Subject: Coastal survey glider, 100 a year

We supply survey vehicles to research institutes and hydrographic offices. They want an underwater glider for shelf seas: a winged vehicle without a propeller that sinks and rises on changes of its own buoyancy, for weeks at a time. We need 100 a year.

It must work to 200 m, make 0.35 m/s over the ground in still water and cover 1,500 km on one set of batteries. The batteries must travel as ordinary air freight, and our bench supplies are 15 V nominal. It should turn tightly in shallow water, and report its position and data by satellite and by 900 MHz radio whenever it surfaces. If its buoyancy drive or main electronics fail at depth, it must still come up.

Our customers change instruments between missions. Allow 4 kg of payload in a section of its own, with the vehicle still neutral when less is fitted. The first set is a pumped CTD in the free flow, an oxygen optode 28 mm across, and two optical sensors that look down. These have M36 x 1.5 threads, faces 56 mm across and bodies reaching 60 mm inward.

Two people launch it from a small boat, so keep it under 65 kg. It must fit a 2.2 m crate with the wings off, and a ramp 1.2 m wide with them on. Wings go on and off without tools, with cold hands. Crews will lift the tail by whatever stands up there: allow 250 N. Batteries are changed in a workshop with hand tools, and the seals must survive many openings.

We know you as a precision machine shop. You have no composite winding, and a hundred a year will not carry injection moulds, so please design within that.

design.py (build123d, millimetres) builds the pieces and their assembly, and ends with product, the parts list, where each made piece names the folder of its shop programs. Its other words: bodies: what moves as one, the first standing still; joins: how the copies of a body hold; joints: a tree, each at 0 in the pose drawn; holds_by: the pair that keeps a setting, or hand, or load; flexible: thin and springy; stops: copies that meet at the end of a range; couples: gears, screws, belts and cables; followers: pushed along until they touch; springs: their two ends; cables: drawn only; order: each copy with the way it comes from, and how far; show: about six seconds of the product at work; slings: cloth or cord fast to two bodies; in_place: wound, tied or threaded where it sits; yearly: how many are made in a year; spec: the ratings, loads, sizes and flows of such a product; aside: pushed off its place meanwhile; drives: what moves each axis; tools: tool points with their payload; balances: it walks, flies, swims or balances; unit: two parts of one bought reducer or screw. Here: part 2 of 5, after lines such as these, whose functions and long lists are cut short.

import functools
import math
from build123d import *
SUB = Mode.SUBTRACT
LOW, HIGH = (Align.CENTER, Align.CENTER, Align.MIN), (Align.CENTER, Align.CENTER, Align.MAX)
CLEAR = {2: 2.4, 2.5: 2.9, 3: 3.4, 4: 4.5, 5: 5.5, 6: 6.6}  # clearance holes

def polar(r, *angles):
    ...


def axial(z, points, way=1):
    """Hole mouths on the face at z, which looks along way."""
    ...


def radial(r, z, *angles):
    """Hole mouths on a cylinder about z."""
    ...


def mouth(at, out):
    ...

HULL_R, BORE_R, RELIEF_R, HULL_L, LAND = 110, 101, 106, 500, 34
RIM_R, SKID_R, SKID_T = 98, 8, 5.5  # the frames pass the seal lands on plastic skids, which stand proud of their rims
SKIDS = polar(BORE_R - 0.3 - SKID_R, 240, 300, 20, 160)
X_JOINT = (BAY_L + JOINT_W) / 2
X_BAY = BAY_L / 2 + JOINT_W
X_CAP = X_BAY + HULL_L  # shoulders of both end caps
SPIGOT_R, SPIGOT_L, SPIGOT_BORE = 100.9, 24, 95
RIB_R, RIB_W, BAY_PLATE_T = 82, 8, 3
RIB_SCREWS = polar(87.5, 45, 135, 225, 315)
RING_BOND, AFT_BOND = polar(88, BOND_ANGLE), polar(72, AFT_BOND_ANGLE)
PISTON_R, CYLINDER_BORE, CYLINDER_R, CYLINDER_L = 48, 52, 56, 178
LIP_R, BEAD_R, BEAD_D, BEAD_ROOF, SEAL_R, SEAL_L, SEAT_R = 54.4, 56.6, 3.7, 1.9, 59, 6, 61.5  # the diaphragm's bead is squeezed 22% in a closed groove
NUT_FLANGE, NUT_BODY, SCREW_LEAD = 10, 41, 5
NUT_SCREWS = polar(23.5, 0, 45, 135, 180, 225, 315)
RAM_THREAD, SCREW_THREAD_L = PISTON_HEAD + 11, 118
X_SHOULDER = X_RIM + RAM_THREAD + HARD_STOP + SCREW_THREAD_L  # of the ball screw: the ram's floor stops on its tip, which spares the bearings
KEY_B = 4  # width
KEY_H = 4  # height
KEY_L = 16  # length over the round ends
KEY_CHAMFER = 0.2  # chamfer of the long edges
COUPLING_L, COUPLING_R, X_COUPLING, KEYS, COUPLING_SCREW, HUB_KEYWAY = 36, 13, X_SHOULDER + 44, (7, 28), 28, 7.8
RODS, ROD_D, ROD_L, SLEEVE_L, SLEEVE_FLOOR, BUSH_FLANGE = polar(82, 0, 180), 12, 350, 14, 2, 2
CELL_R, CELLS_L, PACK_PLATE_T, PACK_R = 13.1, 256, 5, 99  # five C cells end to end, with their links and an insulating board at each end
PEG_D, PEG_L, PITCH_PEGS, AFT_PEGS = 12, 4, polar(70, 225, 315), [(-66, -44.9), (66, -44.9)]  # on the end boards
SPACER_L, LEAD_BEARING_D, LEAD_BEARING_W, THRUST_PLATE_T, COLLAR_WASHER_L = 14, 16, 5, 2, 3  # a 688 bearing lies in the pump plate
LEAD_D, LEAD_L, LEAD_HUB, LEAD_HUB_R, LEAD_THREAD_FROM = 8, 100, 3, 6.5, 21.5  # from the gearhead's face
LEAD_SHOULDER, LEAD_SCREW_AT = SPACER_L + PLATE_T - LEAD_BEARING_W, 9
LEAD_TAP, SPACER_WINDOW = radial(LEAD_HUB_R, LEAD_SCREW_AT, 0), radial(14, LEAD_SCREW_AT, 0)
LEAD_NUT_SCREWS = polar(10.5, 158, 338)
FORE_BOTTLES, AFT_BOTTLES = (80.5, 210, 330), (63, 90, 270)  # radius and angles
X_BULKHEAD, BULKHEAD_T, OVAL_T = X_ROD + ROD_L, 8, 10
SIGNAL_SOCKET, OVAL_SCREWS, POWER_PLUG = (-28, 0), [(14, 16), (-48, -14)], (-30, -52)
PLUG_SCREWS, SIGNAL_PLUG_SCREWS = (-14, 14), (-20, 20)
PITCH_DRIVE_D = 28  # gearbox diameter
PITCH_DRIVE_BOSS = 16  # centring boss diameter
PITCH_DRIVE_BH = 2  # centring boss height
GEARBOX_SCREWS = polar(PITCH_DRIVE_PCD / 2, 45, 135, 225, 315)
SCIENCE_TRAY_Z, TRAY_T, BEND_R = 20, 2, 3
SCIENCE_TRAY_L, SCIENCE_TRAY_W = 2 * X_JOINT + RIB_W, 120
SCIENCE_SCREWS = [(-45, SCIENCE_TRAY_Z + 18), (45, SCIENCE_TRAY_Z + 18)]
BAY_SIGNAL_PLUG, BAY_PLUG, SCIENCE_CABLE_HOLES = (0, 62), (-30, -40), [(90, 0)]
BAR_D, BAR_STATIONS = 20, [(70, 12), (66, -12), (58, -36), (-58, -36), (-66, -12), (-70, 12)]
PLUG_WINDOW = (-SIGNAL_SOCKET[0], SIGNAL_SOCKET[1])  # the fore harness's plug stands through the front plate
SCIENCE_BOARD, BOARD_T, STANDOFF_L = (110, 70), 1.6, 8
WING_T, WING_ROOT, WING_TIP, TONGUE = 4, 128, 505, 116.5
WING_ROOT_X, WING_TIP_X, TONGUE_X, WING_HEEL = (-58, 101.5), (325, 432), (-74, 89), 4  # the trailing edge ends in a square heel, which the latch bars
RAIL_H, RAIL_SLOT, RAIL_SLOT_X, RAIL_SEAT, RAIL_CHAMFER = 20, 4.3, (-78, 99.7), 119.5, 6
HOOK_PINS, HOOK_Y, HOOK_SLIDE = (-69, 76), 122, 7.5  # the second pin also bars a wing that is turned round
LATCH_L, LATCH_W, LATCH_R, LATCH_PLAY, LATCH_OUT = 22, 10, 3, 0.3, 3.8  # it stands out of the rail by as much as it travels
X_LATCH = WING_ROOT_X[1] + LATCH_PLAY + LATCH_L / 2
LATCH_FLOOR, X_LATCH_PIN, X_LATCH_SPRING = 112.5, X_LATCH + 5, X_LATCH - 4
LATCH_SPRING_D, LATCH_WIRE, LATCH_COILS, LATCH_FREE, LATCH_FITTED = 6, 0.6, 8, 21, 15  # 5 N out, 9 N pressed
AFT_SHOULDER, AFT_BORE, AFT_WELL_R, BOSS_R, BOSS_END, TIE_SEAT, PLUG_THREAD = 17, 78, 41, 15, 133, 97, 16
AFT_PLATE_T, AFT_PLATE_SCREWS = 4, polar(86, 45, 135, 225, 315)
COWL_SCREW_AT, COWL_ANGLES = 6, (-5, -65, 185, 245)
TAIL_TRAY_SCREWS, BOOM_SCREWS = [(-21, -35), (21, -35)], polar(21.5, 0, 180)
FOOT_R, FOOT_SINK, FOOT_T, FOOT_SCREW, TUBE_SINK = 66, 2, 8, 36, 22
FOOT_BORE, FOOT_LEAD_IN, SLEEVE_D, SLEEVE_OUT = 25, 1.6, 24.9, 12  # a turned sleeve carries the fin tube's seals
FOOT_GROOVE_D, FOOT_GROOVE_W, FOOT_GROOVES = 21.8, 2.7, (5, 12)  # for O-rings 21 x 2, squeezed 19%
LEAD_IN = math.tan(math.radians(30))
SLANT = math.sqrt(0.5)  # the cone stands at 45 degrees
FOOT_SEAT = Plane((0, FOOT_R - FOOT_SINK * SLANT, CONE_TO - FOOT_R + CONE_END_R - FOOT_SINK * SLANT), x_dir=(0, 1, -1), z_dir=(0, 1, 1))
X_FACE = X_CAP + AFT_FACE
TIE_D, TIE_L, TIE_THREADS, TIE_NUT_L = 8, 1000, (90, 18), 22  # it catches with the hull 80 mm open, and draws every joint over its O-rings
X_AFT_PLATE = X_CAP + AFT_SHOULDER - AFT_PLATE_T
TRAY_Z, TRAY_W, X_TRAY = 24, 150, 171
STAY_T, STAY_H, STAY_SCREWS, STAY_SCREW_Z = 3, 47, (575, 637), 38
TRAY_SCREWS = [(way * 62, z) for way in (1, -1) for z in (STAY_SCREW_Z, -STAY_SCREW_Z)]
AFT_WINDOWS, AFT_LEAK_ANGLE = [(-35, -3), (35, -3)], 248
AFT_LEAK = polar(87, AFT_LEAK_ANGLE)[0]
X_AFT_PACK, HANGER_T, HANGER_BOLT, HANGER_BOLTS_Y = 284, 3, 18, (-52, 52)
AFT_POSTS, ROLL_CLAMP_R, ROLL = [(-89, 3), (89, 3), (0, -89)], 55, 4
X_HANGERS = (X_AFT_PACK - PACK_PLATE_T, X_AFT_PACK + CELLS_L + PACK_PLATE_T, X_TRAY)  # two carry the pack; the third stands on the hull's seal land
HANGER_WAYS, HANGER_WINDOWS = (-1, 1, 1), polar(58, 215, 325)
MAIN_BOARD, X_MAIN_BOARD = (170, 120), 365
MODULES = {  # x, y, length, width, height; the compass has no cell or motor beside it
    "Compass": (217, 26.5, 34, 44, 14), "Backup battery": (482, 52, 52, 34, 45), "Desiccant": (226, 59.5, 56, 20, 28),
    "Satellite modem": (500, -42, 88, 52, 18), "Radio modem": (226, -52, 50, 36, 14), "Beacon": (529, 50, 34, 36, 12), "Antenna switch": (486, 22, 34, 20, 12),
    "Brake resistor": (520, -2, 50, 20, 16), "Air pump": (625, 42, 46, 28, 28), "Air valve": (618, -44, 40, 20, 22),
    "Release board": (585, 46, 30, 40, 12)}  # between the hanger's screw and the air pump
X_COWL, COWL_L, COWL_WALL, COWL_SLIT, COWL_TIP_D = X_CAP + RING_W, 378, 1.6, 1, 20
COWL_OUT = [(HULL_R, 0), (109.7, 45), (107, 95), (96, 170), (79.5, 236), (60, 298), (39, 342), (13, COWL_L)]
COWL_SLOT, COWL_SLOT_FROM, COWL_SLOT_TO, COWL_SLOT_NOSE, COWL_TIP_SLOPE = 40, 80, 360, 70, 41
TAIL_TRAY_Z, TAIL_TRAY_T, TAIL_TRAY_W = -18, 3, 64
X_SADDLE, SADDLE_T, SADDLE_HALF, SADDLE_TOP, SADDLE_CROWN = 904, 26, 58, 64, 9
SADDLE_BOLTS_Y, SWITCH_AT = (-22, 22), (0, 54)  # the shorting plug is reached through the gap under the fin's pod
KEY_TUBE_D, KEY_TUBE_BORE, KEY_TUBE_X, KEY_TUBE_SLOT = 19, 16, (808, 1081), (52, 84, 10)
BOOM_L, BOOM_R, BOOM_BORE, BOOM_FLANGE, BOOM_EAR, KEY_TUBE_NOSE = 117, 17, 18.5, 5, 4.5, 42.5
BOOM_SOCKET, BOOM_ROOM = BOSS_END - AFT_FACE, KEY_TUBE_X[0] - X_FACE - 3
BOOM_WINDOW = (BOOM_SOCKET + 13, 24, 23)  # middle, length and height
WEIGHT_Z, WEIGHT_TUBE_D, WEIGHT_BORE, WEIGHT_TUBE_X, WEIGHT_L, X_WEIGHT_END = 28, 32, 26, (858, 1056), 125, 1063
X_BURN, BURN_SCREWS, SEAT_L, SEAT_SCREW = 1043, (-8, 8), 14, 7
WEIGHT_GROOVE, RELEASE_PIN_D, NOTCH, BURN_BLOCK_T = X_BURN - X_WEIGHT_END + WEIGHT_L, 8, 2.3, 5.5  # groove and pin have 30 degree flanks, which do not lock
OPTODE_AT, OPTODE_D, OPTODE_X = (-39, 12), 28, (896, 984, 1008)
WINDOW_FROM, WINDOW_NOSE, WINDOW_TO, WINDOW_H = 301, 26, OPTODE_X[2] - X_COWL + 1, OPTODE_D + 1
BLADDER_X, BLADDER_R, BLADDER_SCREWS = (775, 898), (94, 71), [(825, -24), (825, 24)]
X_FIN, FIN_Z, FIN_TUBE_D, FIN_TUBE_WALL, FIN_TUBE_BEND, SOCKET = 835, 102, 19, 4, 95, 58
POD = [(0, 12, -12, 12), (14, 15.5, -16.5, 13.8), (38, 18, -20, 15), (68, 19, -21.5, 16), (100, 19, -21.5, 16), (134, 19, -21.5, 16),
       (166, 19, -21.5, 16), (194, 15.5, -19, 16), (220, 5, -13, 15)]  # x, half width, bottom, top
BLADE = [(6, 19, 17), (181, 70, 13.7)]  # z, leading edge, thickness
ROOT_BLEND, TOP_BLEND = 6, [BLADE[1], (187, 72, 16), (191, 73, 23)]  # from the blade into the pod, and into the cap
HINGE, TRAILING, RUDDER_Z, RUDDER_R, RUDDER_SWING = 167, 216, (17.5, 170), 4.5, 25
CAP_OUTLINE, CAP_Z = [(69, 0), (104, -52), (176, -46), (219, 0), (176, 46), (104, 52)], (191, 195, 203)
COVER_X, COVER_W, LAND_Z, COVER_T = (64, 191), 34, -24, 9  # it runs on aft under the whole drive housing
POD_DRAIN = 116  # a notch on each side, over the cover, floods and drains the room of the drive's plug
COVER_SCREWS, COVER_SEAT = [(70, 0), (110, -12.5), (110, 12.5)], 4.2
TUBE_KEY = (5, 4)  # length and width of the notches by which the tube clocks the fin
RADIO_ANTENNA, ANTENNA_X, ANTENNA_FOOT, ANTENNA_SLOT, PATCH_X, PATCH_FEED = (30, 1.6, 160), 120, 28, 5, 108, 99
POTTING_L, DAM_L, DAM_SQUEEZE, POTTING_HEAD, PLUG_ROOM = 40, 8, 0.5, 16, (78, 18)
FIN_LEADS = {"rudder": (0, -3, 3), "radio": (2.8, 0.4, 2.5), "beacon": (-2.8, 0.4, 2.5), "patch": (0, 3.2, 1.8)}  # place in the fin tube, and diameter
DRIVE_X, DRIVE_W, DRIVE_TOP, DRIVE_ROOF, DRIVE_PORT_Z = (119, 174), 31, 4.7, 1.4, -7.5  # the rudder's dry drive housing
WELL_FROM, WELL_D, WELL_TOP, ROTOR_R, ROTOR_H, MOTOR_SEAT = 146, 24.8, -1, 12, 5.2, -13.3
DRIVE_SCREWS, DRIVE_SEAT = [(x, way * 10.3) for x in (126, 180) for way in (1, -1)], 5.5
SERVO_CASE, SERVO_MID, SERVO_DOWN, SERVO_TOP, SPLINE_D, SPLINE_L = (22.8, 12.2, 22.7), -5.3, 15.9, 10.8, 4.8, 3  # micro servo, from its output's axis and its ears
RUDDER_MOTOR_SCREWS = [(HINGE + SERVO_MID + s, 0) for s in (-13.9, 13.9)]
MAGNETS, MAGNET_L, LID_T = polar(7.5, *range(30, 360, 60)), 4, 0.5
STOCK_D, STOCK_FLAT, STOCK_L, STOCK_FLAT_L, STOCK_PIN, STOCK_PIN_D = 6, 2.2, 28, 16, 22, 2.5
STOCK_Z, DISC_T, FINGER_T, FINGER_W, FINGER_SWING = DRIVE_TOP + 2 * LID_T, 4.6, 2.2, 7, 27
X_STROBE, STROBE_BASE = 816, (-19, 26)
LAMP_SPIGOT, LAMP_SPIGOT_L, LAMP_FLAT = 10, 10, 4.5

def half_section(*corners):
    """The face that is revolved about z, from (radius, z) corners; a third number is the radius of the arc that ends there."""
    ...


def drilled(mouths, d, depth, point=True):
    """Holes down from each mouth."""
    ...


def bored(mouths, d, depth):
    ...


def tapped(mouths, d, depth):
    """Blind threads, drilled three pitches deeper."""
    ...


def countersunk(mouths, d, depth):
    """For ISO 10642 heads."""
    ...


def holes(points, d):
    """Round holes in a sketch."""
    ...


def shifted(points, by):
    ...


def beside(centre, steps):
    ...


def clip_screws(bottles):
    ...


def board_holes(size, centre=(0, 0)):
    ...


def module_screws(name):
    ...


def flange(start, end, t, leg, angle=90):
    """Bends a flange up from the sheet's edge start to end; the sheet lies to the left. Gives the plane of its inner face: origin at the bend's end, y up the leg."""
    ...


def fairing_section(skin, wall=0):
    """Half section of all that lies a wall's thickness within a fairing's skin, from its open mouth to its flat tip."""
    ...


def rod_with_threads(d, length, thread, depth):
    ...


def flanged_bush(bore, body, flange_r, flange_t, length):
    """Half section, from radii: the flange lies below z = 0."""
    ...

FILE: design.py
def make_pitch_spacer():
    # Centres the gearhead on the bearing's bore, and backs the outer ring
    with BuildPart() as spacer:
        boss, pilot, r = PITCH_DRIVE_BOSS / 2 + 0.05, LEAD_BEARING_D / 2 - 0.03, PITCH_DRIVE_D / 2
        revolve(half_section((boss, 0), (r, 0), (r, SPACER_L), (pilot, SPACER_L), (pilot, LEAD_SHOULDER), (7, LEAD_SHOULDER), (7, PITCH_DRIVE_BH + 0.5), (boss, PITCH_DRIVE_BH + 0.5)), Axis.Z)
        bored(axial(SPACER_L, GEARBOX_SCREWS), CLEAR[3], SPACER_L)
        bored(SPACER_WINDOW, 4, 8)
    return spacer.part


def make_thrust_plate():
    # Clamps the outer ring of the lead screw's ball bearing, so the gearhead's shaft carries no thrust
    with BuildPart() as plate:
        with BuildSketch():
            RectangleRounded(25, 25, 4)
            holes([(0, 0)], LEAD_BEARING_D - 2.4)
            holes(GEARBOX_SCREWS, CLEAR[3])
        extrude(amount=THRUST_PLATE_T)
    return plate.part


LEAD_NUT_FLANGE, LEAD_NUT_L = 4, 12


def make_lead_nut():
    with BuildPart() as nut:
        revolve(flanged_bush(LEAD_D / 2, 7, 14, LEAD_NUT_FLANGE, LEAD_NUT_L), Axis.Z)
        bored(axial(0, LEAD_NUT_SCREWS), CLEAR[3], LEAD_NUT_FLANGE)
    return nut.part


def make_bulkhead():
    with BuildPart() as plate:
        with BuildSketch():
            Circle(RIM_R)
            with Locations((0, 66)):
                RectangleRounded(28, 48, 5, mode=SUB)  # window
            for y in (-46, 46):  # vents
                for k, length in enumerate((16, 36, 36, 16)):
                    with Locations((y + 14 * k - 21, 52)):
                        SlotOverall(length, 6, rotation=90, mode=SUB)
            holes(RODS, CLEAR[6])
            holes([(0, 0)], TIE_D + 2)
            holes([SIGNAL_SOCKET], 22)
            holes([POWER_PLUG], 16)
            holes(OVAL_SCREWS, 5)
            holes(beside(POWER_PLUG, PLUG_SCREWS) + SKIDS, 3)
        extrude(amount=BULKHEAD_T)
    return plate.part


FUNNEL = 12


def make_oval_plate():
    # Anchors the tie rod, which its funnel leads into the thread
    with BuildPart() as plate:
        with BuildSketch():
            with Locations((SIGNAL_SOCKET[0] / 2, 0)):
                SlotOverall(96, 66)
            holes([(0, 0)], TIE_D)
            holes([SIGNAL_SOCKET], 20)  # M20 x 1.5
            holes(OVAL_SCREWS, CLEAR[5])
        extrude(amount=OVAL_T)
        with Locations((0, 0, OVAL_T)):
            CounterSinkHole(TIE_D / 2, FUNNEL / 2, OVAL_T, 90)
    return plate.part


# ---- Bay and wings

BAY_PLUG_TAPS = beside(BAY_PLUG, PLUG_SCREWS) + beside(BAY_SIGNAL_PLUG, SIGNAL_PLUG_SCREWS)


def make_bay_plate():
    with BuildPart() as plate:
        with BuildSketch():
            Circle(SPIGOT_BORE - 0.5)
            holes(RIB_SCREWS + SCIENCE_SCREWS, CLEAR[4])
            holes([(0, 0), BAY_PLUG], 16)
            holes(BAR_STATIONS, CLEAR[6])
            holes([PLUG_WINDOW], 34)
            with Locations(BAY_SIGNAL_PLUG):
                RectangleRounded(29, 9, 1, mode=SUB)
            holes(BAY_PLUG_TAPS, 3)
        extrude(amount=BAY_PLATE_T)
    return plate.part


def make_weight_bar():
    # Comes out as instruments go in, so that the vehicle stays neutral
    return rod_with_threads(BAR_D, SCIENCE_TRAY_L, 6, 11)


CLINCH_HOLE, STANDOFF_HOLE = 5.4, 4.2
SMALL_GROMMET, LARGE_GROMMET = (30, 24, 37), (40, 32, 48)  # hole, bore, flange


def make_science_tray():
    with BuildPart() as tray:
        x, y = SCIENCE_TRAY_L / 2 - BEND_R - TRAY_T, SCIENCE_TRAY_W / 2
        with BuildSketch():
            Rectangle(2 * x, 2 * y)
            holes(board_holes(SCIENCE_BOARD), STANDOFF_HOLE)
            holes(SCIENCE_CABLE_HOLES, SMALL_GROMMET[0])
        extrude(amount=TRAY_T)
        for way in (1, -1):
            flange((way * x, -way * y), (way * x, way * y), TRAY_T, 21)
            bored([mouth((way * SCIENCE_TRAY_L / 2, u, v - SCIENCE_TRAY_Z), (way, 0, 0)) for u, v in SCIENCE_SCREWS], CLINCH_HOLE, TRAY_T)
    return tray.part


def circuit_board(size):
    with BuildPart() as board:
        with BuildSketch():
            Rectangle(*size)
            holes(board_holes(size), 3.2)
        extrude(amount=BOARD_T)
    return board.part


def make_science_board():
    return circuit_board(SCIENCE_BOARD)


def make_main_board():
    return circuit_board(MAIN_BOARD)


def make_wing():
    # phenolic laminate
    with BuildPart() as wing:
        with BuildSketch() as plan:
            root = WING_ROOT + 0.2  # it slides over the rail's face
            Polygon((TONGUE_X[0], TONGUE), (TONGUE_X[1], TONGUE), (TONGUE_X[1], root), (WING_ROOT_X[1], root), (WING_ROOT_X[1], WING_ROOT + WING_HEEL), (WING_TIP_X[1], WING_TIP), (WING_TIP_X[0], WING_TIP),
                    (WING_ROOT_X[0], WING_ROOT), (TONGUE_X[0], WING_ROOT), align=None)
            fillet(plan.vertices().group_by(Axis.Y)[-1], 2)
            inside = [(WING_ROOT_X[0], WING_ROOT), (TONGUE_X[1], root), (WING_ROOT_X[1], WING_ROOT + WING_HEEL)]
            fillet([v for v in plan.vertices() if any(math.dist((v.X, v.Y), p) < 0.1 for p in inside)], 1.6)
            with Locations(*[(x - HOOK_SLIDE / 2, HOOK_Y) for x in HOOK_PINS]):  # hooks over the rail's pins
                SlotCenterToCenter(HOOK_SLIDE, 4.2, mode=SUB)
            with Locations((HOOK_PINS[1] - HOOK_SLIDE, HOOK_Y)):
                Rectangle(4.2, 10, align=(Align.CENTER, Align.MAX), mode=SUB)
        extrude(amount=WING_T)
    return wing.part


RAIL_HOLES = [mouth((x, RAIL_SEAT, 0), (0, 1, 0)) for x in (-X_JOINT, X_JOINT)]
RAIL_PINS = axial(RAIL_H / 2, [(x, HOOK_Y) for x in (*HOOK_PINS, X_LATCH_PIN)])


def latch_outline(y, by=0):
    """The latch's section at y, grown by a width."""
    with BuildSketch(Plane((X_LATCH, y, 0), x_dir=(1, 0, 0), z_dir=(0, 1, 0))) as outline:
        RectangleRounded(LATCH_L + 2 * by, LATCH_W + 2 * by, LATCH_R + by)
    return outline.sketch


def make_wing_rail():
    with BuildPart() as rail:
        with Locations((0, WING_ROOT, 0)):
            Box(2 * X_BAY, 20, RAIL_H, align=(Align.CENTER, Align.MAX, Align.CENTER))
        chamfer(rail.edges().filter_by(Axis.Z).group_by(Axis.Y)[-1], RAIL_CHAMFER)
        Cylinder(HULL_R, 3 * X_BAY, rotation=(0, 90, 0), mode=SUB)
        with BuildSketch(Plane((sum(RAIL_SLOT_X) / 2, TONGUE - 0.3, 0), x_dir=(1, 0, 0), z_dir=(0, 1, 0))):
            SlotOverall(RAIL_SLOT_X[1] - RAIL_SLOT_X[0], RAIL_SLOT)
        extrude(amount=15, mode=SUB)
        bored(RAIL_HOLES, CLEAR[5], 12)
        with Locations(*RAIL_HOLES):
            Cylinder(4.75, 12, align=LOW, mode=SUB)
        extrude(latch_outline(LATCH_FLOOR, LATCH_PLAY), amount=WING_ROOT - LATCH_FLOOR, mode=SUB)
        bored(RAIL_PINS, 3.97, RAIL_H)
    return rail.part


def make_wing_latch():
    # A sprung button behind the wing's heel. Pressed flush with the rail, it lets the wing slide aft over it and off its pins; a third pin keeps it in
    with BuildPart() as latch:
        foot = LATCH_FLOOR + LATCH_OUT
        extrude(latch_outline(foot), amount=WING_ROOT - LATCH_FLOOR)
        fillet(latch.edges().group_by(Axis.Y)[-1], 1)
        bored([mouth((X_LATCH_SPRING, foot, 0), (0, -1, 0))], LATCH_SPRING_D + 0.5, LATCH_FITTED - LATCH_OUT)
        with BuildSketch():
            with Locations((X_LATCH_PIN, HOOK_Y + LATCH_OUT / 2 + LATCH_PLAY)):
                SlotCenterToCenter(LATCH_OUT, 4 + 2 * LATCH_PLAY, rotation=90)
        extrude(amount=LATCH_W, both=True, mode=SUB)
    return latch.part


# ---- Aft frame

def make_aft_plate():
    with BuildPart() as plate:
        with BuildSketch():
            Circle(SPIGOT_BORE - 0.4)
            holes(AFT_PLATE_SCREWS, CLEAR[5])
            holes(TRAY_SCREWS, CLEAR[4])
            holes(clip_screws(AFT_BOTTLES), 4)
            holes(AFT_WINDOWS, 38)
            SlotCenterPoint((0, 8), (0, 0), 22, mode=SUB)  # for the tie rod and the fin's harness
            holes([AFT_LEAK, *AFT_BOND], 3)
        extrude(amount=AFT_PLATE_T)
    return plate.part


HANGER_BOLTS = [(x + way * HANGER_BOLT, y) for x, way in zip(X_HANGERS, HANGER_WAYS) for y in HANGER_BOLTS_Y]
TRAY_FRONT_HOLE, TRAY_REAR_HOLE = (229, -15), (610, 0)


STAY_NUTS = [mouth((x, way * (TRAY_W / 2 - TRAY_T), STAY_SCREW_Z - TRAY_Z), (0, -way, 0)) for way in (1, -1) for x in STAY_SCREWS]


def make_electronics_tray():
    with BuildPart() as tray:
        y, end = TRAY_W / 2 - BEND_R - TRAY_T, X_AFT_PLATE - 8
        with BuildSketch():
            Polygon((X_TRAY, -y), (end, -y), (end, y), (X_TRAY, y), align=None)
            holes(HANGER_BOLTS, CLEAR[4])
            holes(board_holes(MAIN_BOARD, (X_MAIN_BOARD, 0)), STANDOFF_HOLE)
            with Locations((X_MAIN_BOARD, 0)):
                RectangleRounded(MAIN_BOARD[0] - 30, MAIN_BOARD[1] - 30, 10, mode=SUB)
            holes([p for name in MODULES for p in module_screws(name)], CLEAR[3])
            holes([TRAY_FRONT_HOLE], SMALL_GROMMET[0])
            holes([TRAY_REAR_HOLE], LARGE_GROMMET[0])
        extrude(amount=TRAY_T)
        flange((X_TRAY, -y), (end, -y), TRAY_T, 18)
        flange((end, y), (X_TRAY, y), TRAY_T, 18)
        bored(STAY_NUTS, CLINCH_HOLE, TRAY_T)
    return tray.part


def make_tray_stay_starboard():
    # With its mate it carries the tray and the aft pack from the aft plate while the hull tube is off. x along the hull, y up, z inboard
    with BuildPart() as stay:
        start, end = STAY_SCREWS[0] - 10, X_AFT_PLATE - BEND_R - STAY_T
        with BuildSketch() as web:
            Polygon((start, STAY_H), (start, 2 * STAY_SCREW_Z - STAY_H), (end - 10, -STAY_H), (end, -STAY_H), (end, STAY_H), align=None)
            fillet(web.vertices().group_by(Axis.X)[0], 4)
            holes([(x, STAY_SCREW_Z) for x in STAY_SCREWS], CLEAR[4])
        extrude(amount=STAY_T)
        flange((end, -STAY_H), (end, STAY_H), STAY_T, 18)
        bored([mouth((X_AFT_PLATE, v, TRAY_W / 2 + STAY_T - u), (1, 0, 0)) for u, v in TRAY_SCREWS[:2]], CLINCH_HOLE, STAY_T)
    return stay.part


def make_tray_stay_port():
    with BuildPart() as stay:
        add(mirror(make_tray_stay_starboard(), Plane.XZ, mode=Mode.PRIVATE))
    return stay.part


def make_pack_hanger():
    # The curved slot lets the aft pack be set for roll
    with BuildPart() as hanger:
        top = TRAY_Z - BEND_R - HANGER_T
        with BuildSketch():
            Circle(RIM_R)
            Polygon((-110, -110), (110, -110), (110, 0), (64, 10), (64, top), (-64, top), (-64, 10), (-110, 0), align=None, mode=Mode.INTERSECT)
            holes([(0, 0)], 16)
            holes(HANGER_WINDOWS, 44)
            holes(SKIDS[:2], 3)
            SlotArc(Edge.make_circle(ROLL_CLAMP_R, Plane.XY, 270 - ROLL, 270 + ROLL), 4.3, mode=SUB)
        extrude(amount=HANGER_T)
        flange((64, top), (-64, top), HANGER_T, 20)
        bored([mouth((u, TRAY_Z, HANGER_BOLT), (0, 1, 0)) for u in HANGER_BOLTS_Y], CLINCH_HOLE, HANGER_T)
    return hanger.part


def make_aft_pack_plate():
    with BuildPart() as plate:
        with BuildSketch() as shape:
            Circle(PACK_R)
            with Locations((0, 14)):
                Rectangle(2 * PACK_R, PACK_R, align=(Align.CENTER, Align.MIN), mode=SUB)
            fillet(shape.vertices().group_by(Axis.Y)[-1], 4)
            holes([(0, 0)], 16.2)
            holes(AFT_POSTS, CLEAR[4])
            holes(AFT_PEGS, PEG_D + 0.4)
            holes(HANGER_WINDOWS, 14)
            for points, d in (([(-30, -68), (30, -68)], 34), ([(-60, -8), (60, -8)], 30), ([(0, -30)], 26)):  # lighten it
                holes(points, d)
            holes([(0, -ROLL_CLAMP_R)], 4)
        extrude(amount=PACK_PLATE_T)
        countersunk(axial(0, AFT_POSTS, -1), 4, PACK_PLATE_T)
    return plate.part


def make_pivot_bush():
    with BuildPart() as bush:
        revolve(flanged_bush(TIE_D / 2 + 0.5, 8.04, 11, BUSH_FLANGE, HANGER_T + PACK_PLATE_T - 0.3), Axis.Z)
    return bush.part


# ---- Tail

COWL_SEATS, COWL_TIP = radial(HULL_R, COWL_SCREW_AT, *COWL_ANGLES), axial(COWL_L, [(0, 0)])
SLOT_FLOOR = Plane((0, COWL_SLOT / 2, COWL_SLOT_FROM), x_dir=(0, 0, 1), z_dir=(0, 1, 0))
TIP_CUT = Plane((0, 0, COWL_L), x_dir=(1, 0, 0), z_dir=(0, 1, 0)).rotated((COWL_TIP_SLOPE, 0, 0))
WINDOW_PLANE = Plane((*OPTODE_AT, WINDOW_FROM), x_dir=(0, 0, 1), z_dir=OPTODE_AT)


def arch(plane, length, width, nose, tip_r, corner_r):
    """An opening along x, whose sides curve together over the length of its nose."""
    with BuildSketch(plane) as opening:
        with BuildLine():
            for way in (1, -1):
                TangentArc((nose, way * width / 2), (0, 0), tangent=(-1, 0))
            Polyline((nose, width / 2), (length, width / 2), (length, -width / 2), (nose, -width / 2))
        make_face()
        fillet(opening.vertices().group_by(Axis.X)[-1], corner_r)
        fillet(opening.vertices().sort_by(Axis.X)[0], tip_r)
    return opening.sketch


def cowl_slot():
    """For fin tube, strobe, pod and weight tube."""
    return arch(SLOT_FLOOR, COWL_SLOT_TO - COWL_SLOT_FROM, COWL_SLOT, COWL_SLOT_NOSE, 6, 6)


def optode_window():
    return arch(WINDOW_PLANE, WINDOW_TO - WINDOW_FROM, WINDOW_H, WINDOW_NOSE, 8, 3.1)


def make_cowl():
    # One thin shell, slit along its top: it is sprung open to pass fin and optode, and slid forward onto the cap. Its tip cradles the key tube
    with BuildPart() as cowl:
        revolve(fairing_section(COWL_OUT), Axis.Z)
        revolve(fairing_section(COWL_OUT, COWL_WALL), Axis.Z, mode=SUB)
        bored(COWL_TIP, COWL_TIP_D, 2 * COWL_WALL)
        extrude(cowl_slot(), amount=HULL_R, dir=SLOT_FLOOR.z_dir, mode=SUB)
        Box(COWL_SLIT, HULL_R + 1, COWL_L / 2, align=(Align.CENTER, Align.MIN, Align.MIN), mode=SUB)
        with Locations(TIP_CUT):
            Box(HULL_R, 2 * HULL_R, COWL_SLOT, align=LOW, mode=SUB)
        extrude(optode_window(), amount=OPTODE_D, both=True, mode=SUB)
        bored(COWL_SEATS, CLEAR[4], 2 * COWL_WALL)
    return cowl.part


def make_tail_tray():
    # Built upside down: x along the hull, z down from its top face
    with BuildPart() as tray:
        y, start, end = TAIL_TRAY_W / 2, X_FACE + BEND_R + TAIL_TRAY_T, X_SADDLE + SADDLE_T
        with BuildSketch() as strip:
            Polygon((start, -y), (end, -y), (end, y), (start, y), (start, 11), (start + 8, 11), (start + 8, -11), (start, -11), align=None)
            fillet(strip.vertices().group_by(Axis.X)[-1], 3)
            holes([(X_SADDLE + SADDLE_T / 2, u) for u in SADDLE_BOLTS_Y], CLEAR[5])
            holes(BLADDER_SCREWS, CLEAR[4])
            holes([(X_SADDLE + SADDLE_T / 2, 0)], 6)
        extrude(amount=TAIL_TRAY_T)
        flange((start, y), (start, 11), TAIL_TRAY_T, 19)
        flange((start, -11), (start, -y), TAIL_TRAY_T, 19)
        bored([mouth((X_FACE, u, TAIL_TRAY_Z - v), (-1, 0, 0)) for u, v in TAIL_TRAY_SCREWS], CLEAR[5], TAIL_TRAY_T)
    return tray.part


SADDLE_BORES = [((0, 0), KEY_TUBE_D + 0.2), ((0, WEIGHT_Z), WEIGHT_TUBE_D + 0.2), (OPTODE_AT, OPTODE_D + 0.2)]
SADDLE_SLOPE = Vector(SADDLE_TOP, SADDLE_HALF - SADDLE_CROWN).normalized()  # square to the starboard shoulder
SADDLE_REACH = Vector(SADDLE_HALF, -WEIGHT_Z).dot(SADDLE_SLOPE)
SADDLE_SET_TAPS = [mouth((0, TAIL_TRAY_Z, SADDLE_T / 2), (0, -1, 0)), mouth(Vector(0, WEIGHT_Z, SADDLE_T / 2) + SADDLE_SLOPE * SADDLE_REACH, SADDLE_SLOPE), mouth((OPTODE_AT[0], TAIL_TRAY_Z, SADDLE_T / 2), (0, -1, 0))]
SADDLE_SET_WALLS = (-TAIL_TRAY_Z - KEY_TUBE_D / 2, SADDLE_REACH - WEIGHT_TUBE_D / 2, OPTODE_AT[1] - TAIL_TRAY_Z - OPTODE_D / 2)
SWITCH_TAP = axial(SADDLE_T, [SWITCH_AT])
SADDLE_BOLT_TAPS = [mouth((u, TAIL_TRAY_Z, SADDLE_T / 2), (0, -1, 0)) for u in SADDLE_BOLTS_Y]


def make_tail_saddle():
    with BuildPart() as saddle:
        with BuildSketch() as shape:
            Polygon((-SADDLE_HALF, TAIL_TRAY_Z), (SADDLE_HALF, TAIL_TRAY_Z), (SADDLE_HALF, 0), (SADDLE_CROWN, SADDLE_TOP), (-SADDLE_CROWN, SADDLE_TOP), (-46, 36), (-SADDLE_HALF, 22), align=None)
            fillet(shape.vertices(), 2)
            for centre, d in SADDLE_BORES:
                holes([centre], d)
        extrude(amount=SADDLE_T)
        for tap, wall in zip(SADDLE_SET_TAPS, SADDLE_SET_WALLS):
            bored([tap], 5, wall + 2.5)
        bored(SWITCH_TAP, 10, SADDLE_T)  # M10 x 1
        tapped(SADDLE_BOLT_TAPS, 5, 11)
    return saddle.part


def boom_window():
    with BuildSketch(Plane((0, 0, BOOM_WINDOW[0]), x_dir=(0, 0, 1), z_dir=(1, 0, 0))) as window:
        RectangleRounded(*BOOM_WINDOW[1:], 3.5)
    return window.sketch

def boom_blank():
    with BuildPart() as blank:
        socket, bore, rim = BOSS_R + 0.05, BOOM_BORE / 2, BOOM_SCREWS[0][0] + BOOM_EAR + 0.5
        revolve(half_section((socket + 0.5, 0), (rim, 0), (rim, BOOM_FLANGE), (BOOM_R, BOOM_FLANGE), (BOOM_R, BOOM_SOCKET + 3), (BOSS_R, BOOM_SOCKET + 5), (BOSS_R, BOOM_ROOM + 2),
                             (11.8, BOOM_ROOM + 8), (11.8, BOOM_L - 0.5), (11.3, BOOM_L), (bore + 0.6, BOOM_L), (bore, BOOM_L - 0.6), (bore, BOOM_ROOM), (12, BOOM_ROOM), (12, BOOM_SOCKET + 0.5),
                             (socket, BOOM_SOCKET + 0.5), (socket, 0.5)), Axis.Z)
    return blank.part


def boom_flange():
    with BuildSketch() as outline:
        hub, reach = BOOM_R + 0.5, BOOM_SCREWS[0][0]
        Circle(hub)
        with Locations(*BOOM_SCREWS):
            Circle(BOOM_EAR)
        lean = math.degrees(math.acos((hub - BOOM_EAR) / reach))
        with PolarLocations(0, 2):
            Polygon(*polar(hub, lean, -lean), *shifted(polar(BOOM_EAR, -lean, lean), (reach, 0)), align=None)
    return outline.sketch


def make_tail_boom():
    # It sits on the cap's boss, screwed to the cap by two ears, and carries the tail gear by the key tube's nose. To open the hull, the vacuum plug comes out through its window
    with BuildPart() as boom:
        add(boom_blank())
        extrude(boom_flange(), amount=BOOM_L, mode=Mode.INTERSECT)
        bored(axial(BOOM_FLANGE, BOOM_SCREWS), CLEAR[4], BOOM_FLANGE)
        extrude(boom_window(), amount=2 * BOSS_R, mode=SUB)
    return boom.part


def make_key_tube():
    # Open at both ends: it leads the long hexagon key to the vacuum plug and the tie rod. Its turned nose lies in the boom
    with BuildPart() as tube:
        bore, nose, r, length = KEY_TUBE_BORE / 2, BOOM_BORE / 2 - 0.025, KEY_TUBE_D / 2, KEY_TUBE_X[1] - KEY_TUBE_X[0]
        revolve(half_section((bore + 0.4, 0), (nose - 0.4, 0), (nose, 0.4), (nose, KEY_TUBE_NOSE), (r, KEY_TUBE_NOSE + 0.5), (r, length - 0.4), (r - 0.4, length), (bore + 0.4, length), (bore, length - 0.4), (bore, 0.4)), Axis.Z)
        start, end, width = KEY_TUBE_SLOT
        with BuildSketch(Plane((0, 0, (start + end) / 2), x_dir=(0, 0, 1), z_dir=(1, 0, 0))):
            SlotOverall(end - start, width)
        extrude(amount=KEY_TUBE_D, mode=SUB)
    return tube.part


BURN_PIN_HOLE = radial(WEIGHT_TUBE_D / 2, X_BURN - WEIGHT_TUBE_X[0], 180)
BURN_TAPS = [BURN_PIN_HOLE[0] * Pos(s, 0, 0) for s in BURN_SCREWS]
SEAT_HOLE = radial(WEIGHT_TUBE_D / 2, SEAT_SCREW, 90)


def make_weight_tube():
    # Bored, so that the weight cannot stick
    with BuildPart() as tube:
        Cylinder(WEIGHT_TUBE_D / 2, WEIGHT_TUBE_X[1] - WEIGHT_TUBE_X[0], align=LOW)
        Hole(WEIGHT_BORE / 2)
        bored(BURN_PIN_HOLE, RELEASE_PIN_D + 0.3, 6)
        bored(BURN_TAPS, 3, 5)
        bored(SEAT_HOLE, CLEAR[4], 5)
    return tube.part


def make_drop_weight():
    # solid stainless steel
    with BuildPart() as weight:
        r, half = WEIGHT_BORE / 2 - 0.3, RELEASE_PIN_D / 2
        revolve(half_section((0, 0), (r - 1, 0), (r, 1), (r, WEIGHT_GROOVE - half), (r - NOTCH, WEIGHT_GROOVE), (r, WEIGHT_GROOVE + half), (r, WEIGHT_L - 6), (r - 6, WEIGHT_L, -6), (0, WEIGHT_L)), Axis.Z)
    return weight.part


def make_release_pin():
    # Keeps the burn wire off all metal; when the wire parts, the weight's groove pushes it out. From the tube's skin
    with BuildPart() as pin:
        r, shoulder = RELEASE_PIN_D / 2, (WEIGHT_BORE - WEIGHT_TUBE_D) / 2 - 0.3
        revolve(half_section((0, shoulder - NOTCH), (r, shoulder), (r, BURN_BLOCK_T), (0, BURN_BLOCK_T)), Axis.Z)
    return pin.part


SEAT_TAP = radial(WEIGHT_BORE / 2, SEAT_SCREW, 90)


def make_spring_seat():
    with BuildPart() as seat:
        r = WEIGHT_BORE / 2 - 0.15
        revolve(half_section((3, -3), (WEIGHT_TUBE_D / 2, -3), (WEIGHT_TUBE_D / 2, 0), (r, 0), (r, SEAT_L - 0.6), (r - 0.6, SEAT_L), (3, SEAT_L)), Axis.Z)
        bored(SEAT_TAP, 4, 13)
    return seat.part


SPRING_D, SPRING_WIRE, SPRING_L = 25, 1.6, X_WEIGHT_END - WEIGHT_L - WEIGHT_TUBE_X[0] - SEAT_L
SPRING_COILS, SPRING_FREE = 17, 214  # 39 N when loaded, which a thumb holds, and still 8 N as the weight leaves its tube


def make_ejector_spring():
    with BuildPart() as spring:
        Cylinder(SPRING_D / 2, SPRING_L, align=LOW)
        Hole(SPRING_D / 2 - SPRING_WIRE)
    return spring.part


# ---- Fin

FIN_TUBE_RISE = (FIN_Z - FOOT_SEAT.origin.Y - FIN_TUBE_BEND * (1 - SLANT)) / SLANT + TUBE_SINK
FIN_TUBE_RUN = X_FIN + SOCKET - X_CAP - FOOT_SEAT.origin.Z - (FIN_TUBE_RISE - TUBE_SINK + FIN_TUBE_BEND) * SLANT


TUBE_REACH = (FIN_TUBE_BEND + FIN_TUBE_RUN) * SLANT
TUBE_END = Plane((FIN_TUBE_BEND * (2 * SLANT - 1) - TUBE_REACH, 0, FIN_TUBE_RISE - TUBE_SINK + TUBE_REACH), x_dir=(1, 0, 1), z_dir=(-1, 0, 1))


def make_fin_tube():
    # Rises along z out of the cone and bends toward -x; thick enough to take twice the tail's weight
    with BuildPart() as tube:
        with BuildLine(Plane.XZ) as path:
            rise = Line((0, -TUBE_SINK), (0, FIN_TUBE_RISE - TUBE_SINK))
            bend = JernArc((0, FIN_TUBE_RISE - TUBE_SINK), (0, 1), FIN_TUBE_BEND, 45)
            PolarLine((FIN_TUBE_BEND * (SLANT - 1), FIN_TUBE_RISE - TUBE_SINK + FIN_TUBE_BEND * SLANT), FIN_TUBE_RUN, 135)
        with BuildSketch(Plane.XY.offset(-TUBE_SINK)):
            Circle(FIN_TUBE_D / 2)
            Circle(FIN_TUBE_D / 2 - FIN_TUBE_WALL, mode=SUB)
        sweep(path=path.line)
        with Locations(TUBE_END.location):
            Box(2 * FIN_TUBE_D, TUBE_KEY[1], TUBE_KEY[0], align=HIGH, mode=SUB)
    return tube.part


def make_foot_sleeve():
    # Its outer end is welded all round to the tube
    with BuildPart() as collar:
        bore, r, floor = FIN_TUBE_D / 2 + 0.075, SLEEVE_D / 2, FOOT_GROOVE_D / 2
        grooves = [c for g in reversed(FOOT_GROOVES) for c in ((r, -g - FOOT_GROOVE_W), (floor, -g - FOOT_GROOVE_W), (floor, -g), (r, -g))]
        revolve(half_section((bore + 0.4, -TUBE_SINK), (r - 0.8, -TUBE_SINK), (r, 1.4 - TUBE_SINK), *grooves, (r, SLEEVE_OUT - 0.5), (r - 0.5, SLEEVE_OUT), (bore, SLEEVE_OUT), (bore, 0.4 - TUBE_SINK)), Axis.Z)
    return collar.part


def make_fin_foot():
    with BuildPart() as foot:
        with BuildSketch():
            hub, eye = 18, 10
            Circle(hub)
            with Locations((FOOT_SCREW, 0)):
                Circle(eye)
            lean = math.degrees(math.acos((hub - eye) / FOOT_SCREW))
            Polygon(*polar(hub, lean, -lean), *shifted(polar(eye, -lean, lean), (FOOT_SCREW, 0)), align=None)
            holes([(0, 0)], SLEEVE_D + 0.4)
            holes([(FOOT_SCREW, 0)], CLEAR[5])
            with Locations((23.5, 0)):
                SlotOverall(11, 7, mode=SUB)
        extrude(amount=FOOT_T)
    return foot.part


def pod_section(x, half, bottom, top, fullness=2.7):
    turns = [math.radians(a) for a in range(0, 360, 15)]
    bulge = lambda v: math.copysign(abs(v) ** (2 / fullness), v) if abs(v) > 1e-9 else 0
    points = [(x, half * bulge(math.sin(t)), (top + bottom) / 2 - (top - bottom) / 2 * bulge(math.cos(t))) for t in turns]
    return Face(Wire([Edge.make_spline(points, periodic=True, parameters=list(range(len(points) + 1)))]))


def foil_half(s, thickness):
    """Half thickness of a NACA four-digit section with a blunt trailing edge, at s of its chord."""
    return 5 * thickness * (0.2969 * s ** 0.5 - 0.126 * s - 0.3516 * s ** 2 + 0.2843 * s ** 3 - 0.1036 * s ** 4) + 0.7 * s


def foil(z, leading, thickness):
    steps = [k / 8 for k in range(-8, 9)]
    points = [(leading + (TRAILING - leading) * k * k, math.copysign(foil_half(k * k, thickness), k), z) for k in steps]
    return Face(Wire([Edge.make_spline(points, parameters=steps), Edge.make_line(points[-1], points[0])]))


def cap_section(z, inset):
    with BuildSketch(Plane.XY.offset(z)) as section:
        middle = (CAP_OUTLINE[0][0] + CAP_OUTLINE[3][0]) / 2
        Polygon(*[(middle + (x - middle) * (1 - inset / 75), y * (1 - inset / 52)) for x, y in CAP_OUTLINE], align=None)
        fillet(section.vertices(), 9)
    return section.sketch


def cover_outline(z):
    with BuildSketch(Plane.XY.offset(z)) as outline:
        with Locations((sum(COVER_X) / 2, 0)):
            SlotOverall(COVER_X[1] - COVER_X[0], COVER_W)
    return outline.sketch


def well_outline(z, by=0):
    """The room in the drive housing, grown by a width."""
    with BuildSketch(Plane.XY.offset(z)) as outline:
        SlotCenterPoint(((WELL_FROM + HINGE) / 2, 0), (HINGE, 0), WELL_D + 2 * by)
    return outline.sketch


def drive_outline(by=0):
    with BuildSketch(Plane.XY.offset(LAND_Z)) as outline:
        with Locations((DRIVE_X[1], 0)):
            Circle(DRIVE_W / 2 + by)
            Rectangle(DRIVE_X[1] - DRIVE_X[0] + by, DRIVE_W + 2 * by, align=(Align.MAX, Align.CENTER))
        fillet(outline.vertices().group_by(Axis.X)[0], 3 + by)
    return outline.sketch


def potted_room():
    """Behind the tube's end, and up the blade round the antenna."""
    with BuildPart() as room:
        with Locations(mouth((SOCKET, 0, 0), (1, 0, 0))):
            Cylinder(POTTING_HEAD / 2, POTTING_HEAD, align=LOW)
        with BuildSketch(Plane.XZ):
            back, rear, floor = SOCKET + POTTING_HEAD - 1, ANTENNA_X + 17, ANTENNA_FOOT + 4
            Polygon((SOCKET, 0), (back, 0), (back, 8), (ANTENNA_X - 20, floor), (rear, floor), (rear, CAP_Z[0]), (PATCH_FEED - 7, CAP_Z[0]), (SOCKET + 3, 20), (SOCKET, POTTING_HEAD / 2 + 1), align=None)
        extrude(amount=ANTENNA_SLOT / 2, both=True)
    return room.part


def make_fin():
    # Solid but for what is potted or flooded, so no wall carries the sea's pressure
    # sintered nylon
    with BuildPart() as fin:
        loft([foil(*row) for row in BLADE])
        with Locations((HINGE - 3.5, 0, 0)):  # the rudder's bay
            Box(80, 30, RUDDER_Z[1] + 1, align=(Align.MIN, Align.CENTER, Align.MIN), mode=SUB)
        loft([pod_section(*row) for row in POD])
        fillet(fin.edges(Select.NEW).sort_by(SortBy.LENGTH)[-1], ROOT_BLEND)
        loft([foil(*row) for row in TOP_BLEND])
        with Locations((HINGE, 0, RUDDER_Z[0] - 1)):  # the rudder's cove
            Cylinder(RUDDER_R + 0.7, RUDDER_Z[1] - RUDDER_Z[0] + 2, align=LOW, mode=SUB)
        extrude(cover_outline(LAND_Z), amount=15)
        bored([mouth((0, 0, 0), (-1, 0, 0))], FIN_TUBE_D + 0.3, SOCKET)
        with Locations(*[(SOCKET, 0, way * (FIN_TUBE_D / 2 - 1.4)) for way in (1, -1)]):  # keys in the tube's notches
            Box(TUBE_KEY[0] - 0.3, TUBE_KEY[1] - 0.2, FIN_TUBE_WALL + 1, align=(Align.MAX, Align.CENTER, Align.CENTER))
        add(potted_room(), mode=SUB)
        with Locations((ANTENNA_X, 0, ANTENNA_FOOT)):  # holds the radio antenna
            Box(30.4, 1.9, 5, align=LOW, mode=SUB)
        extrude(drive_outline(0.2), amount=DRIVE_TOP + 0.2 - LAND_Z, mode=SUB)
        with Locations((PLUG_ROOM[0], 0, LAND_Z)):  # for the drive's plug and its slack
            Box(DRIVE_X[0] - PLUG_ROOM[0], PLUG_ROOM[1], 2 - LAND_Z, align=(Align.MIN, Align.CENTER, Align.MIN), mode=SUB)
        bored([mouth((PLUG_ROOM[0], *FIN_LEADS["rudder"][:2]), (1, 0, 0))], FIN_LEADS["rudder"][2] + 0.4, 5)
        bored([mouth((POD_DRAIN, -COVER_W, LAND_Z + 0.8), (0, -1, 0))], 2.5, 2 * COVER_W)
        below = lambda points: axial(LAND_Z, points, -1)
        for d, top in ((2 * ROTOR_R + 0.8, STOCK_Z + DISC_T + 0.5), (STOCK_D + 0.4, RUDDER_Z[0])):
            bored(below([(HINGE, 0)]), d, top - LAND_Z)
        with BuildSketch(Plane.XY.offset(STOCK_Z + DISC_T)) as sector:  # stops the rudder at 29 degrees, before the magnets can jump a pole
            for tip in polar(ROTOR_R, 180 - FINGER_SWING, 180, 180 + FINGER_SWING):
                SlotCenterPoint((HINGE + tip[0] / 2, tip[1] / 2), (HINGE, 0), FINGER_W + 0.8)
            with Locations((HINGE, 0)):
                Circle(ROTOR_R + 0.4, mode=Mode.INTERSECT)
        extrude(sector.sketch, amount=FINGER_T + 0.5, mode=SUB)
        bored(below(COVER_SCREWS), 1.7, 11)
        bored(axial(CAP_Z[0], [(HINGE, 0)]), 3.1, CAP_Z[0] - RUDDER_Z[1])
    return fin.part


def make_antenna_base():
    with BuildPart() as base:
        loft([cap_section(CAP_Z[0], 3), cap_section(CAP_Z[1], 0)], ruled=True)
        bored(axial(CAP_Z[1], [(HINGE, 0), (PATCH_FEED, 0)]), 3.2, CAP_Z[1] - CAP_Z[0])
    return base.part


def make_antenna_cap():
    with BuildPart() as cap:
        loft([cap_section(CAP_Z[1], 0), cap_section(CAP_Z[1] + 3, 2), cap_section(CAP_Z[1] + 6, 9), cap_section(CAP_Z[2], 20)])
        with Locations((PATCH_X, 0, CAP_Z[1])):  # the patch is bedded in glue, with no air round it
            Box(25.4, 25.4, 4.2, align=LOW, mode=SUB)
    return cap.part


def make_rudder():
    with BuildPart() as rudder:
        chord, (bottom, top) = TRAILING - HINGE, RUDDER_Z
        with BuildSketch(Plane.XY.offset(bottom)):
            with BuildLine():
                shoulder = polar(RUDDER_R, 85)[0]
                ThreePointArc(shoulder, (-RUDDER_R, 0), (shoulder[0], -shoulder[1]))
                Polyline((shoulder[0], -shoulder[1]), (chord, -0.7), (chord, 0.7), shoulder)
            make_face()
        extrude(amount=top - bottom)
        with BuildSketch(Plane.XZ):  # the foot rises toward the trailing edge
            Polygon((6, bottom), (chord + 1, bottom), (chord + 1, bottom + 5), align=None)
        extrude(amount=10, both=True, mode=SUB)
        with BuildSketch(Plane.XY.offset(bottom)):  # takes the stock's flat
            Circle(STOCK_D / 2 + 0.15)
            with Locations((STOCK_FLAT + 0.15, 0)):
                Rectangle(3, 6, align=(Align.MIN, Align.CENTER), mode=SUB)
        extrude(amount=STOCK_Z + STOCK_L + 0.8 - bottom, mode=SUB)
        bored(axial(top, [(0, 0)]), 3.4, 16)
        bored(radial(RUDDER_R + 1, STOCK_Z + STOCK_PIN, 90), STOCK_PIN_D, 2 * RUDDER_R + 2)
    return rudder.part


def stop_finger():
    with BuildSketch() as finger:
        SlotCenterPoint((-ROTOR_R / 2, 0), (0, 0), FINGER_W)
    return finger.sketch


STOCK_CROSS, PIP_D = radial(STOCK_D / 2, STOCK_PIN, 90), 3


def make_rudder_stock():
    # The wet half of the magnetic coupling; its pip centres the lid and the thrust washer
    with BuildPart() as stock:
        r, top = STOCK_D / 2, DISC_T + FINGER_T
        revolve(half_section((0, -LID_T - 0.3), (PIP_D / 2, -LID_T - 0.3), (PIP_D / 2, 0), (ROTOR_R, 0), (ROTOR_R, top), (r, top), (r, STOCK_L - 0.5), (r - 0.5, STOCK_L), (0, STOCK_L)), Axis.Z)
        with BuildSketch(Plane.XY.offset(DISC_T)):
            Circle(2 * ROTOR_R)
            add(stop_finger(), mode=SUB)
        extrude(amount=FINGER_T, mode=SUB)
        with Locations((STOCK_FLAT, 0, STOCK_L)):
            Box(3, 6, STOCK_FLAT_L + 1, align=(Align.MIN, Align.CENTER, Align.MAX), mode=SUB)
        bored(axial(0, MAGNETS, -1), 6.1, MAGNET_L)
        bored(STOCK_CROSS, STOCK_PIN_D - 0.02, STOCK_D)
    return stock.part


def make_magnet_lid():
    # Bedded in epoxy over its whole face, it keeps the sea off the magnets
    with BuildPart() as lid:
        with BuildSketch():
            Circle(ROTOR_R - 0.3)
            holes([(0, 0)], PIP_D + 0.1)
        extrude(amount=LID_T)
    return lid.part


ROTOR_FLOAT, ROTOR_WASHER, ROTOR_RECESS = 0.3, (3.2, 7), 0.2
SPLINE_TEETH, SPLINE_ROOT, SPLINE_PLAY = 21, 4.3, 0.06


def servo_spline(play=0):
    """Corners of a micro servo's output spline, 21 teeth on 4.8 mm."""
    return [polar(((SPLINE_D, SPLINE_ROOT)[k % 2] + play) / 2, 180 * k / SPLINE_TEETH)[0] for k in range(2 * SPLINE_TEETH)]


def make_drive_rotor():
    # The dry half of the magnetic coupling; it floats on the servo's spline, and the magnets' 20 N draw it against a washer under the housing's roof
    with BuildPart() as rotor:
        revolve(half_section((CLEAR[2] / 2, 0), (ROTOR_R, 0), (ROTOR_R, ROTOR_H), (CLEAR[2] / 2, ROTOR_H)), Axis.Z)
        bored(axial(ROTOR_H, [(0, 0)]), ROTOR_WASHER[1] + 0.2, ROTOR_RECESS)
        with BuildSketch():
            Polygon(*servo_spline(SPLINE_PLAY), align=None)
        extrude(amount=SPLINE_L, mode=SUB)
        bored(axial(ROTOR_H, MAGNETS), 6.1, MAGNET_L)
    return rotor.part


DRIVE_PORT, DRIVE_TAPS = [mouth((DRIVE_X[0], 0, DRIVE_PORT_Z), (-1, 0, 0))], axial(LAND_Z, DRIVE_SCREWS, -1)
WELL_LEAD_IN, POD_GROOVE_Z, POD_GROOVE_W, POD_GLAND = 1.2, LAND_Z + 2, 2, 1.2  # for an O-ring 35 x 1.5, squeezed 20%


def make_drive_housing():
    # Keeps the servo dry at 200 m; the magnets work through its roof. Titanium, because no anode reaches it between the plastics
    with BuildPart() as housing:
        extrude(drive_outline(), amount=DRIVE_TOP - LAND_Z)
        extrude(well_outline(LAND_Z), amount=WELL_TOP - LAND_Z, mode=SUB)
        extrude(well_outline(LAND_Z, WELL_LEAD_IN * LEAD_IN), amount=WELL_LEAD_IN, taper=30, mode=SUB)
        bored(axial(LAND_Z, [(HINGE, 0)], -1), 2 * ROTOR_R + 0.6, DRIVE_TOP - DRIVE_ROOF - LAND_Z)
        bored(DRIVE_PORT, 10, WELL_FROM - WELL_D / 2 - DRIVE_X[0] + 2)  # M10 x 1
        tapped(DRIVE_TAPS, 3, 8)
    return housing.part


COVER_SEATS, DRIVE_SEATS = axial(LAND_Z - COVER_SEAT, COVER_SCREWS, -1), axial(LAND_Z - DRIVE_SEAT, DRIVE_SCREWS, -1)
RUDDER_MOTOR_TAPS = axial(MOTOR_SEAT, RUDDER_MOTOR_SCREWS)


def servo_pocket():
    with BuildSketch(Plane.XY.offset(MOTOR_SEAT)) as pocket:
        with Locations((HINGE + SERVO_MID, 0)):
            RectangleRounded(SERVO_CASE[0] + 0.5, 15.4, 2.1)
    return pocket.sketch


def make_pod_cover():
    # Its plinth carries the servo and the seal, and pilots in the drive housing
    with BuildPart() as cover:
        extrude(cover_outline(LAND_Z), amount=-COVER_T)
        fillet(cover.edges().group_by(Axis.Z)[0], 2)
        extrude(well_outline(LAND_Z, -0.1), amount=MOTOR_SEAT - LAND_Z)
        extrude(well_outline(POD_GROOVE_Z) - well_outline(POD_GROOVE_Z, -POD_GLAND), amount=POD_GROOVE_W, mode=SUB)
        extrude(servo_pocket(), amount=-SERVO_DOWN - 0.4, mode=SUB)
        tapped(RUDDER_MOTOR_TAPS, 2, 6.5)
        for seats, d, head in ((COVER_SEATS, 2.5, 4.8), (DRIVE_SEATS, CLEAR[3], 6)):
            bored(seats, d, DRIVE_SEAT)
            with Locations(*seats):
                Cylinder(head / 2, COVER_T, align=LOW, mode=SUB)
    return cover.part


STROBE_CROSS, STROBE_LEAD, LEAD_SLOT = radial(13, 0, 0), (0, 15.2), 4
LAMP_TAP = radial(18, STROBE_BASE[1] - LAMP_SPIGOT_L / 2, 180)


def make_strobe_base():
    # The lamp drops in without turning: its lead goes sideways into the open slot, and a screw bears on its spigot's flat
    with BuildPart() as base:
        bottom, top = STROBE_BASE
        revolve(half_section((0, bottom), (12, bottom), (13, bottom + 1), (13, 14.5), (17, 14.5), (18, 15.5), (18, top), (0, top)), Axis.Z)
        bored(STROBE_CROSS, FIN_TUBE_D + 0.2, 27)
        bored(axial(bottom, [(0, 0)], -1), 5, -bottom)
        drilled(axial(top, [(0, 0)]), LAMP_SPIGOT, LAMP_SPIGOT_L + 0.5)
        bored(LAMP_TAP, 5, 15)
        with BuildSketch(Plane.XY.offset(top)):
            SlotCenterPoint((0, 20), STROBE_LEAD, LEAD_SLOT)
        extrude(amount=-12, mode=SUB)
    return base.part


# ---- Standard parts

def socket_screw(d, length, head, z_top, key):
    with BuildPart() as screw:
        revolve(half_section((0, -length), (0.38 * d, -length), (d / 2, 0.12 * d - length), *head, (0, z_top)), Axis.Z)
        with BuildSketch(Plane.XY.offset(z_top)):
            RegularPolygon(key / 2, 6, major_radius=False)
        extrude(amount=-0.42 * d, mode=SUB)
    return screw.part


@functools.cache
def cap_screw(d, length):
    r = {3: 2.75, 4: 3.5, 5: 4.25, 6: 5}[d]
    return socket_screw(d, length, [(d / 2, 0), (r, 0), (r, 0.9 * d), (0.9 * r, d)], d, max(d - 1, 2.5))


@functools.cache
def button_screw(d, length):
    return socket_screw(d, length, [(d / 2, 0), (0.95 * d, 0), (0.95 * d, 0.08 * d), (0.4 * d, 0.55 * d, -d)], 0.55 * d, (d + 1) / 2)


@functools.cache
def flat_screw(d, length):
    return socket_screw(d, length, [(d / 2, -0.62 * d), (1.12 * d, 0)], 0, (d + 1) / 2)


@functools.cache
def set_screw(d, length):
    return socket_screw(d, length, [(d / 2, 0)], 0, d / 2)


def turned(*corners):
    with BuildPart() as part:
        revolve(half_section(*corners), Axis.Z)
    return part.part


def tapping_screw(length):
    return turned((0, -length), (0.2, -length), (1.1, 1.8 - length), (1.1, 0), (2.1, 0), (2.1, 1), (1.4, 1.8), (0, 1.8))


def pan_screw(length):
    return turned((0, -length), (0.75, -length), (1, 0.25 - length), (1, 0), (2, 0), (2, 0.7), (1.2, 1.6), (0, 1.6))


def ring(bore, outside, z0, z1):
    return turned((bore / 2, z0), (outside / 2, z0), (outside / 2, z1), (bore / 2, z1))


def pin(d, z0, z1):
    return turned((0, z0), (0.4 * d, z0), (d / 2, z0 + 0.1 * d), (d / 2, z1 - 0.1 * d), (0.4 * d, z1), (0, z1))


def hex_nut(d, flats, height):
    with BuildPart() as nut:
        with BuildSketch():
            RegularPolygon(flats / 2, 6, major_radius=False)
            Circle(d / 2, mode=SUB)
        extrude(amount=height)
    return nut.part


def make_stud_nut():
    with BuildPart() as nut:
        add(hex_nut(6, 10, 5.2))
        revolve(half_section((3, 5.2), (4.7, 5.2), (4, 7), (3, 7)), Axis.Z)
    return nut.part


def o_ring(bore, cord):
    with BuildPart() as seal:
        Torus((bore + cord) / 2, cord / 2)
    return seal.part


def make_pod_seal():
    with BuildPart() as seal:
        path = well_outline(POD_GROOVE_Z + POD_GROOVE_W / 2, -POD_GLAND / 2).wire()
        with BuildSketch(Plane(path @ 0, z_dir=path % 0)):
            Circle(0.75)
        sweep(path=path)
    return seal.part


def make_clinch_nut():
    return turned((2, -0.9), (2.7, -0.9), (2.7, 0), (3.95, 0), (3.95, 2), (2, 2))


TAG_T, TAG_EYE = 0.3, 10.5


def make_bond_tag():
    # Solder tag M3
    with BuildPart() as tag:
        with BuildSketch():
            Circle(2.75)
            SlotCenterPoint((TAG_EYE / 2, 0), (0, 0), 3)
            holes([(0, 0)], 3.2)
            holes([(TAG_EYE, 0)], 1.4)
        extrude(amount=TAG_T)
    return tag.part


def make_magnet():
    return turned((0, 0), (3, 0), (3, MAGNET_L), (0, MAGNET_L))


KEY_SEAT = Plane((3.5, 0, 0), x_dir=(0, 0, 1), z_dir=(1, 0, 0))  # floor of the keyway in a 12 mm shaft


def keyway(z):
    with BuildSketch(KEY_SEAT.shift_origin((3.5, 0, z))) as slot:
        SlotOverall(KEY_L, KEY_B)
    return slot.sketch


def make_key_key():
    with BuildPart() as key:
        with BuildSketch():
            SlotOverall(KEY_L, KEY_B)
        extrude(amount=KEY_H)
        chamfer(key.faces().sort_by(Axis.Z)[0].edges() + key.faces().sort_by(Axis.Z)[-1].edges(), KEY_CHAMFER)
    return key.part


# ---- Bought units, to their catalogue sizes

def make_diaphragm():
    # Rolls between piston and bore, its fold turned away from the sea; its beaded rim is both anchor and O-ring
    with BuildPart() as diaphragm:
        fold, bore = 20, CYLINDER_BORE
        revolve(half_section(
            (5.2, -0.8), (PISTON_R - 3, -0.8), (PISTON_R + 0.8, 3, -3.8), (PISTON_R + 0.8, fold), (PISTON_R + 2, fold + 1.2, 1.2), (bore - 0.8, fold, 1.2), (bore - 0.8, 1), (bore + 1.3, -1.1, -2.1), (BEAD_R, -1.1),
            (BEAD_R, 0.1), (bore + 0.9, 0.1), (bore, 1, 0.9), (bore, fold), (PISTON_R + 2, fold + 2, -2), (PISTON_R, fold, -2), (PISTON_R, 3), (PISTON_R - 3, 0, 3), (5.2, 0)), Axis.Z)
        with Locations((0, 0, (BEAD_ROOF - 1) / 2)):
            Torus(BEAD_R, BEAD_D / 2)
    return diaphragm.part


JOURNAL_L, LOCK_THREAD = 42, 11


def make_ball_screw():
    with BuildPart() as screw:
        revolve(half_section((0, -SCREW_THREAD_L), (9, -SCREW_THREAD_L), (10, 1 - SCREW_THREAD_L), (10, 0), (7.5, 0), (7.5, JOURNAL_L), (6, JOURNAL_L), (6, JOURNAL_L + 18.5), (5.5, JOURNAL_L + 19), (0, JOURNAL_L + 19)), Axis.Z)
        extrude(keyway(X_COUPLING + KEYS[0] + 1 - X_SHOULDER), amount=KEY_H, mode=SUB)
    return screw.part


def make_ball_nut():
    with BuildPart() as nut:
        revolve(half_section((10, -NUT_BODY), (17.2, -NUT_BODY), (18, 0.8 - NUT_BODY), (18, 0), (29, 0), (29, NUT_FLANGE), (10, NUT_FLANGE)), Axis.Z)
        Box(60, 44, 3 * NUT_BODY, mode=Mode.INTERSECT)
        bored(axial(NUT_FLANGE, NUT_SCREWS), CLEAR[6], NUT_FLANGE)
    return nut.part
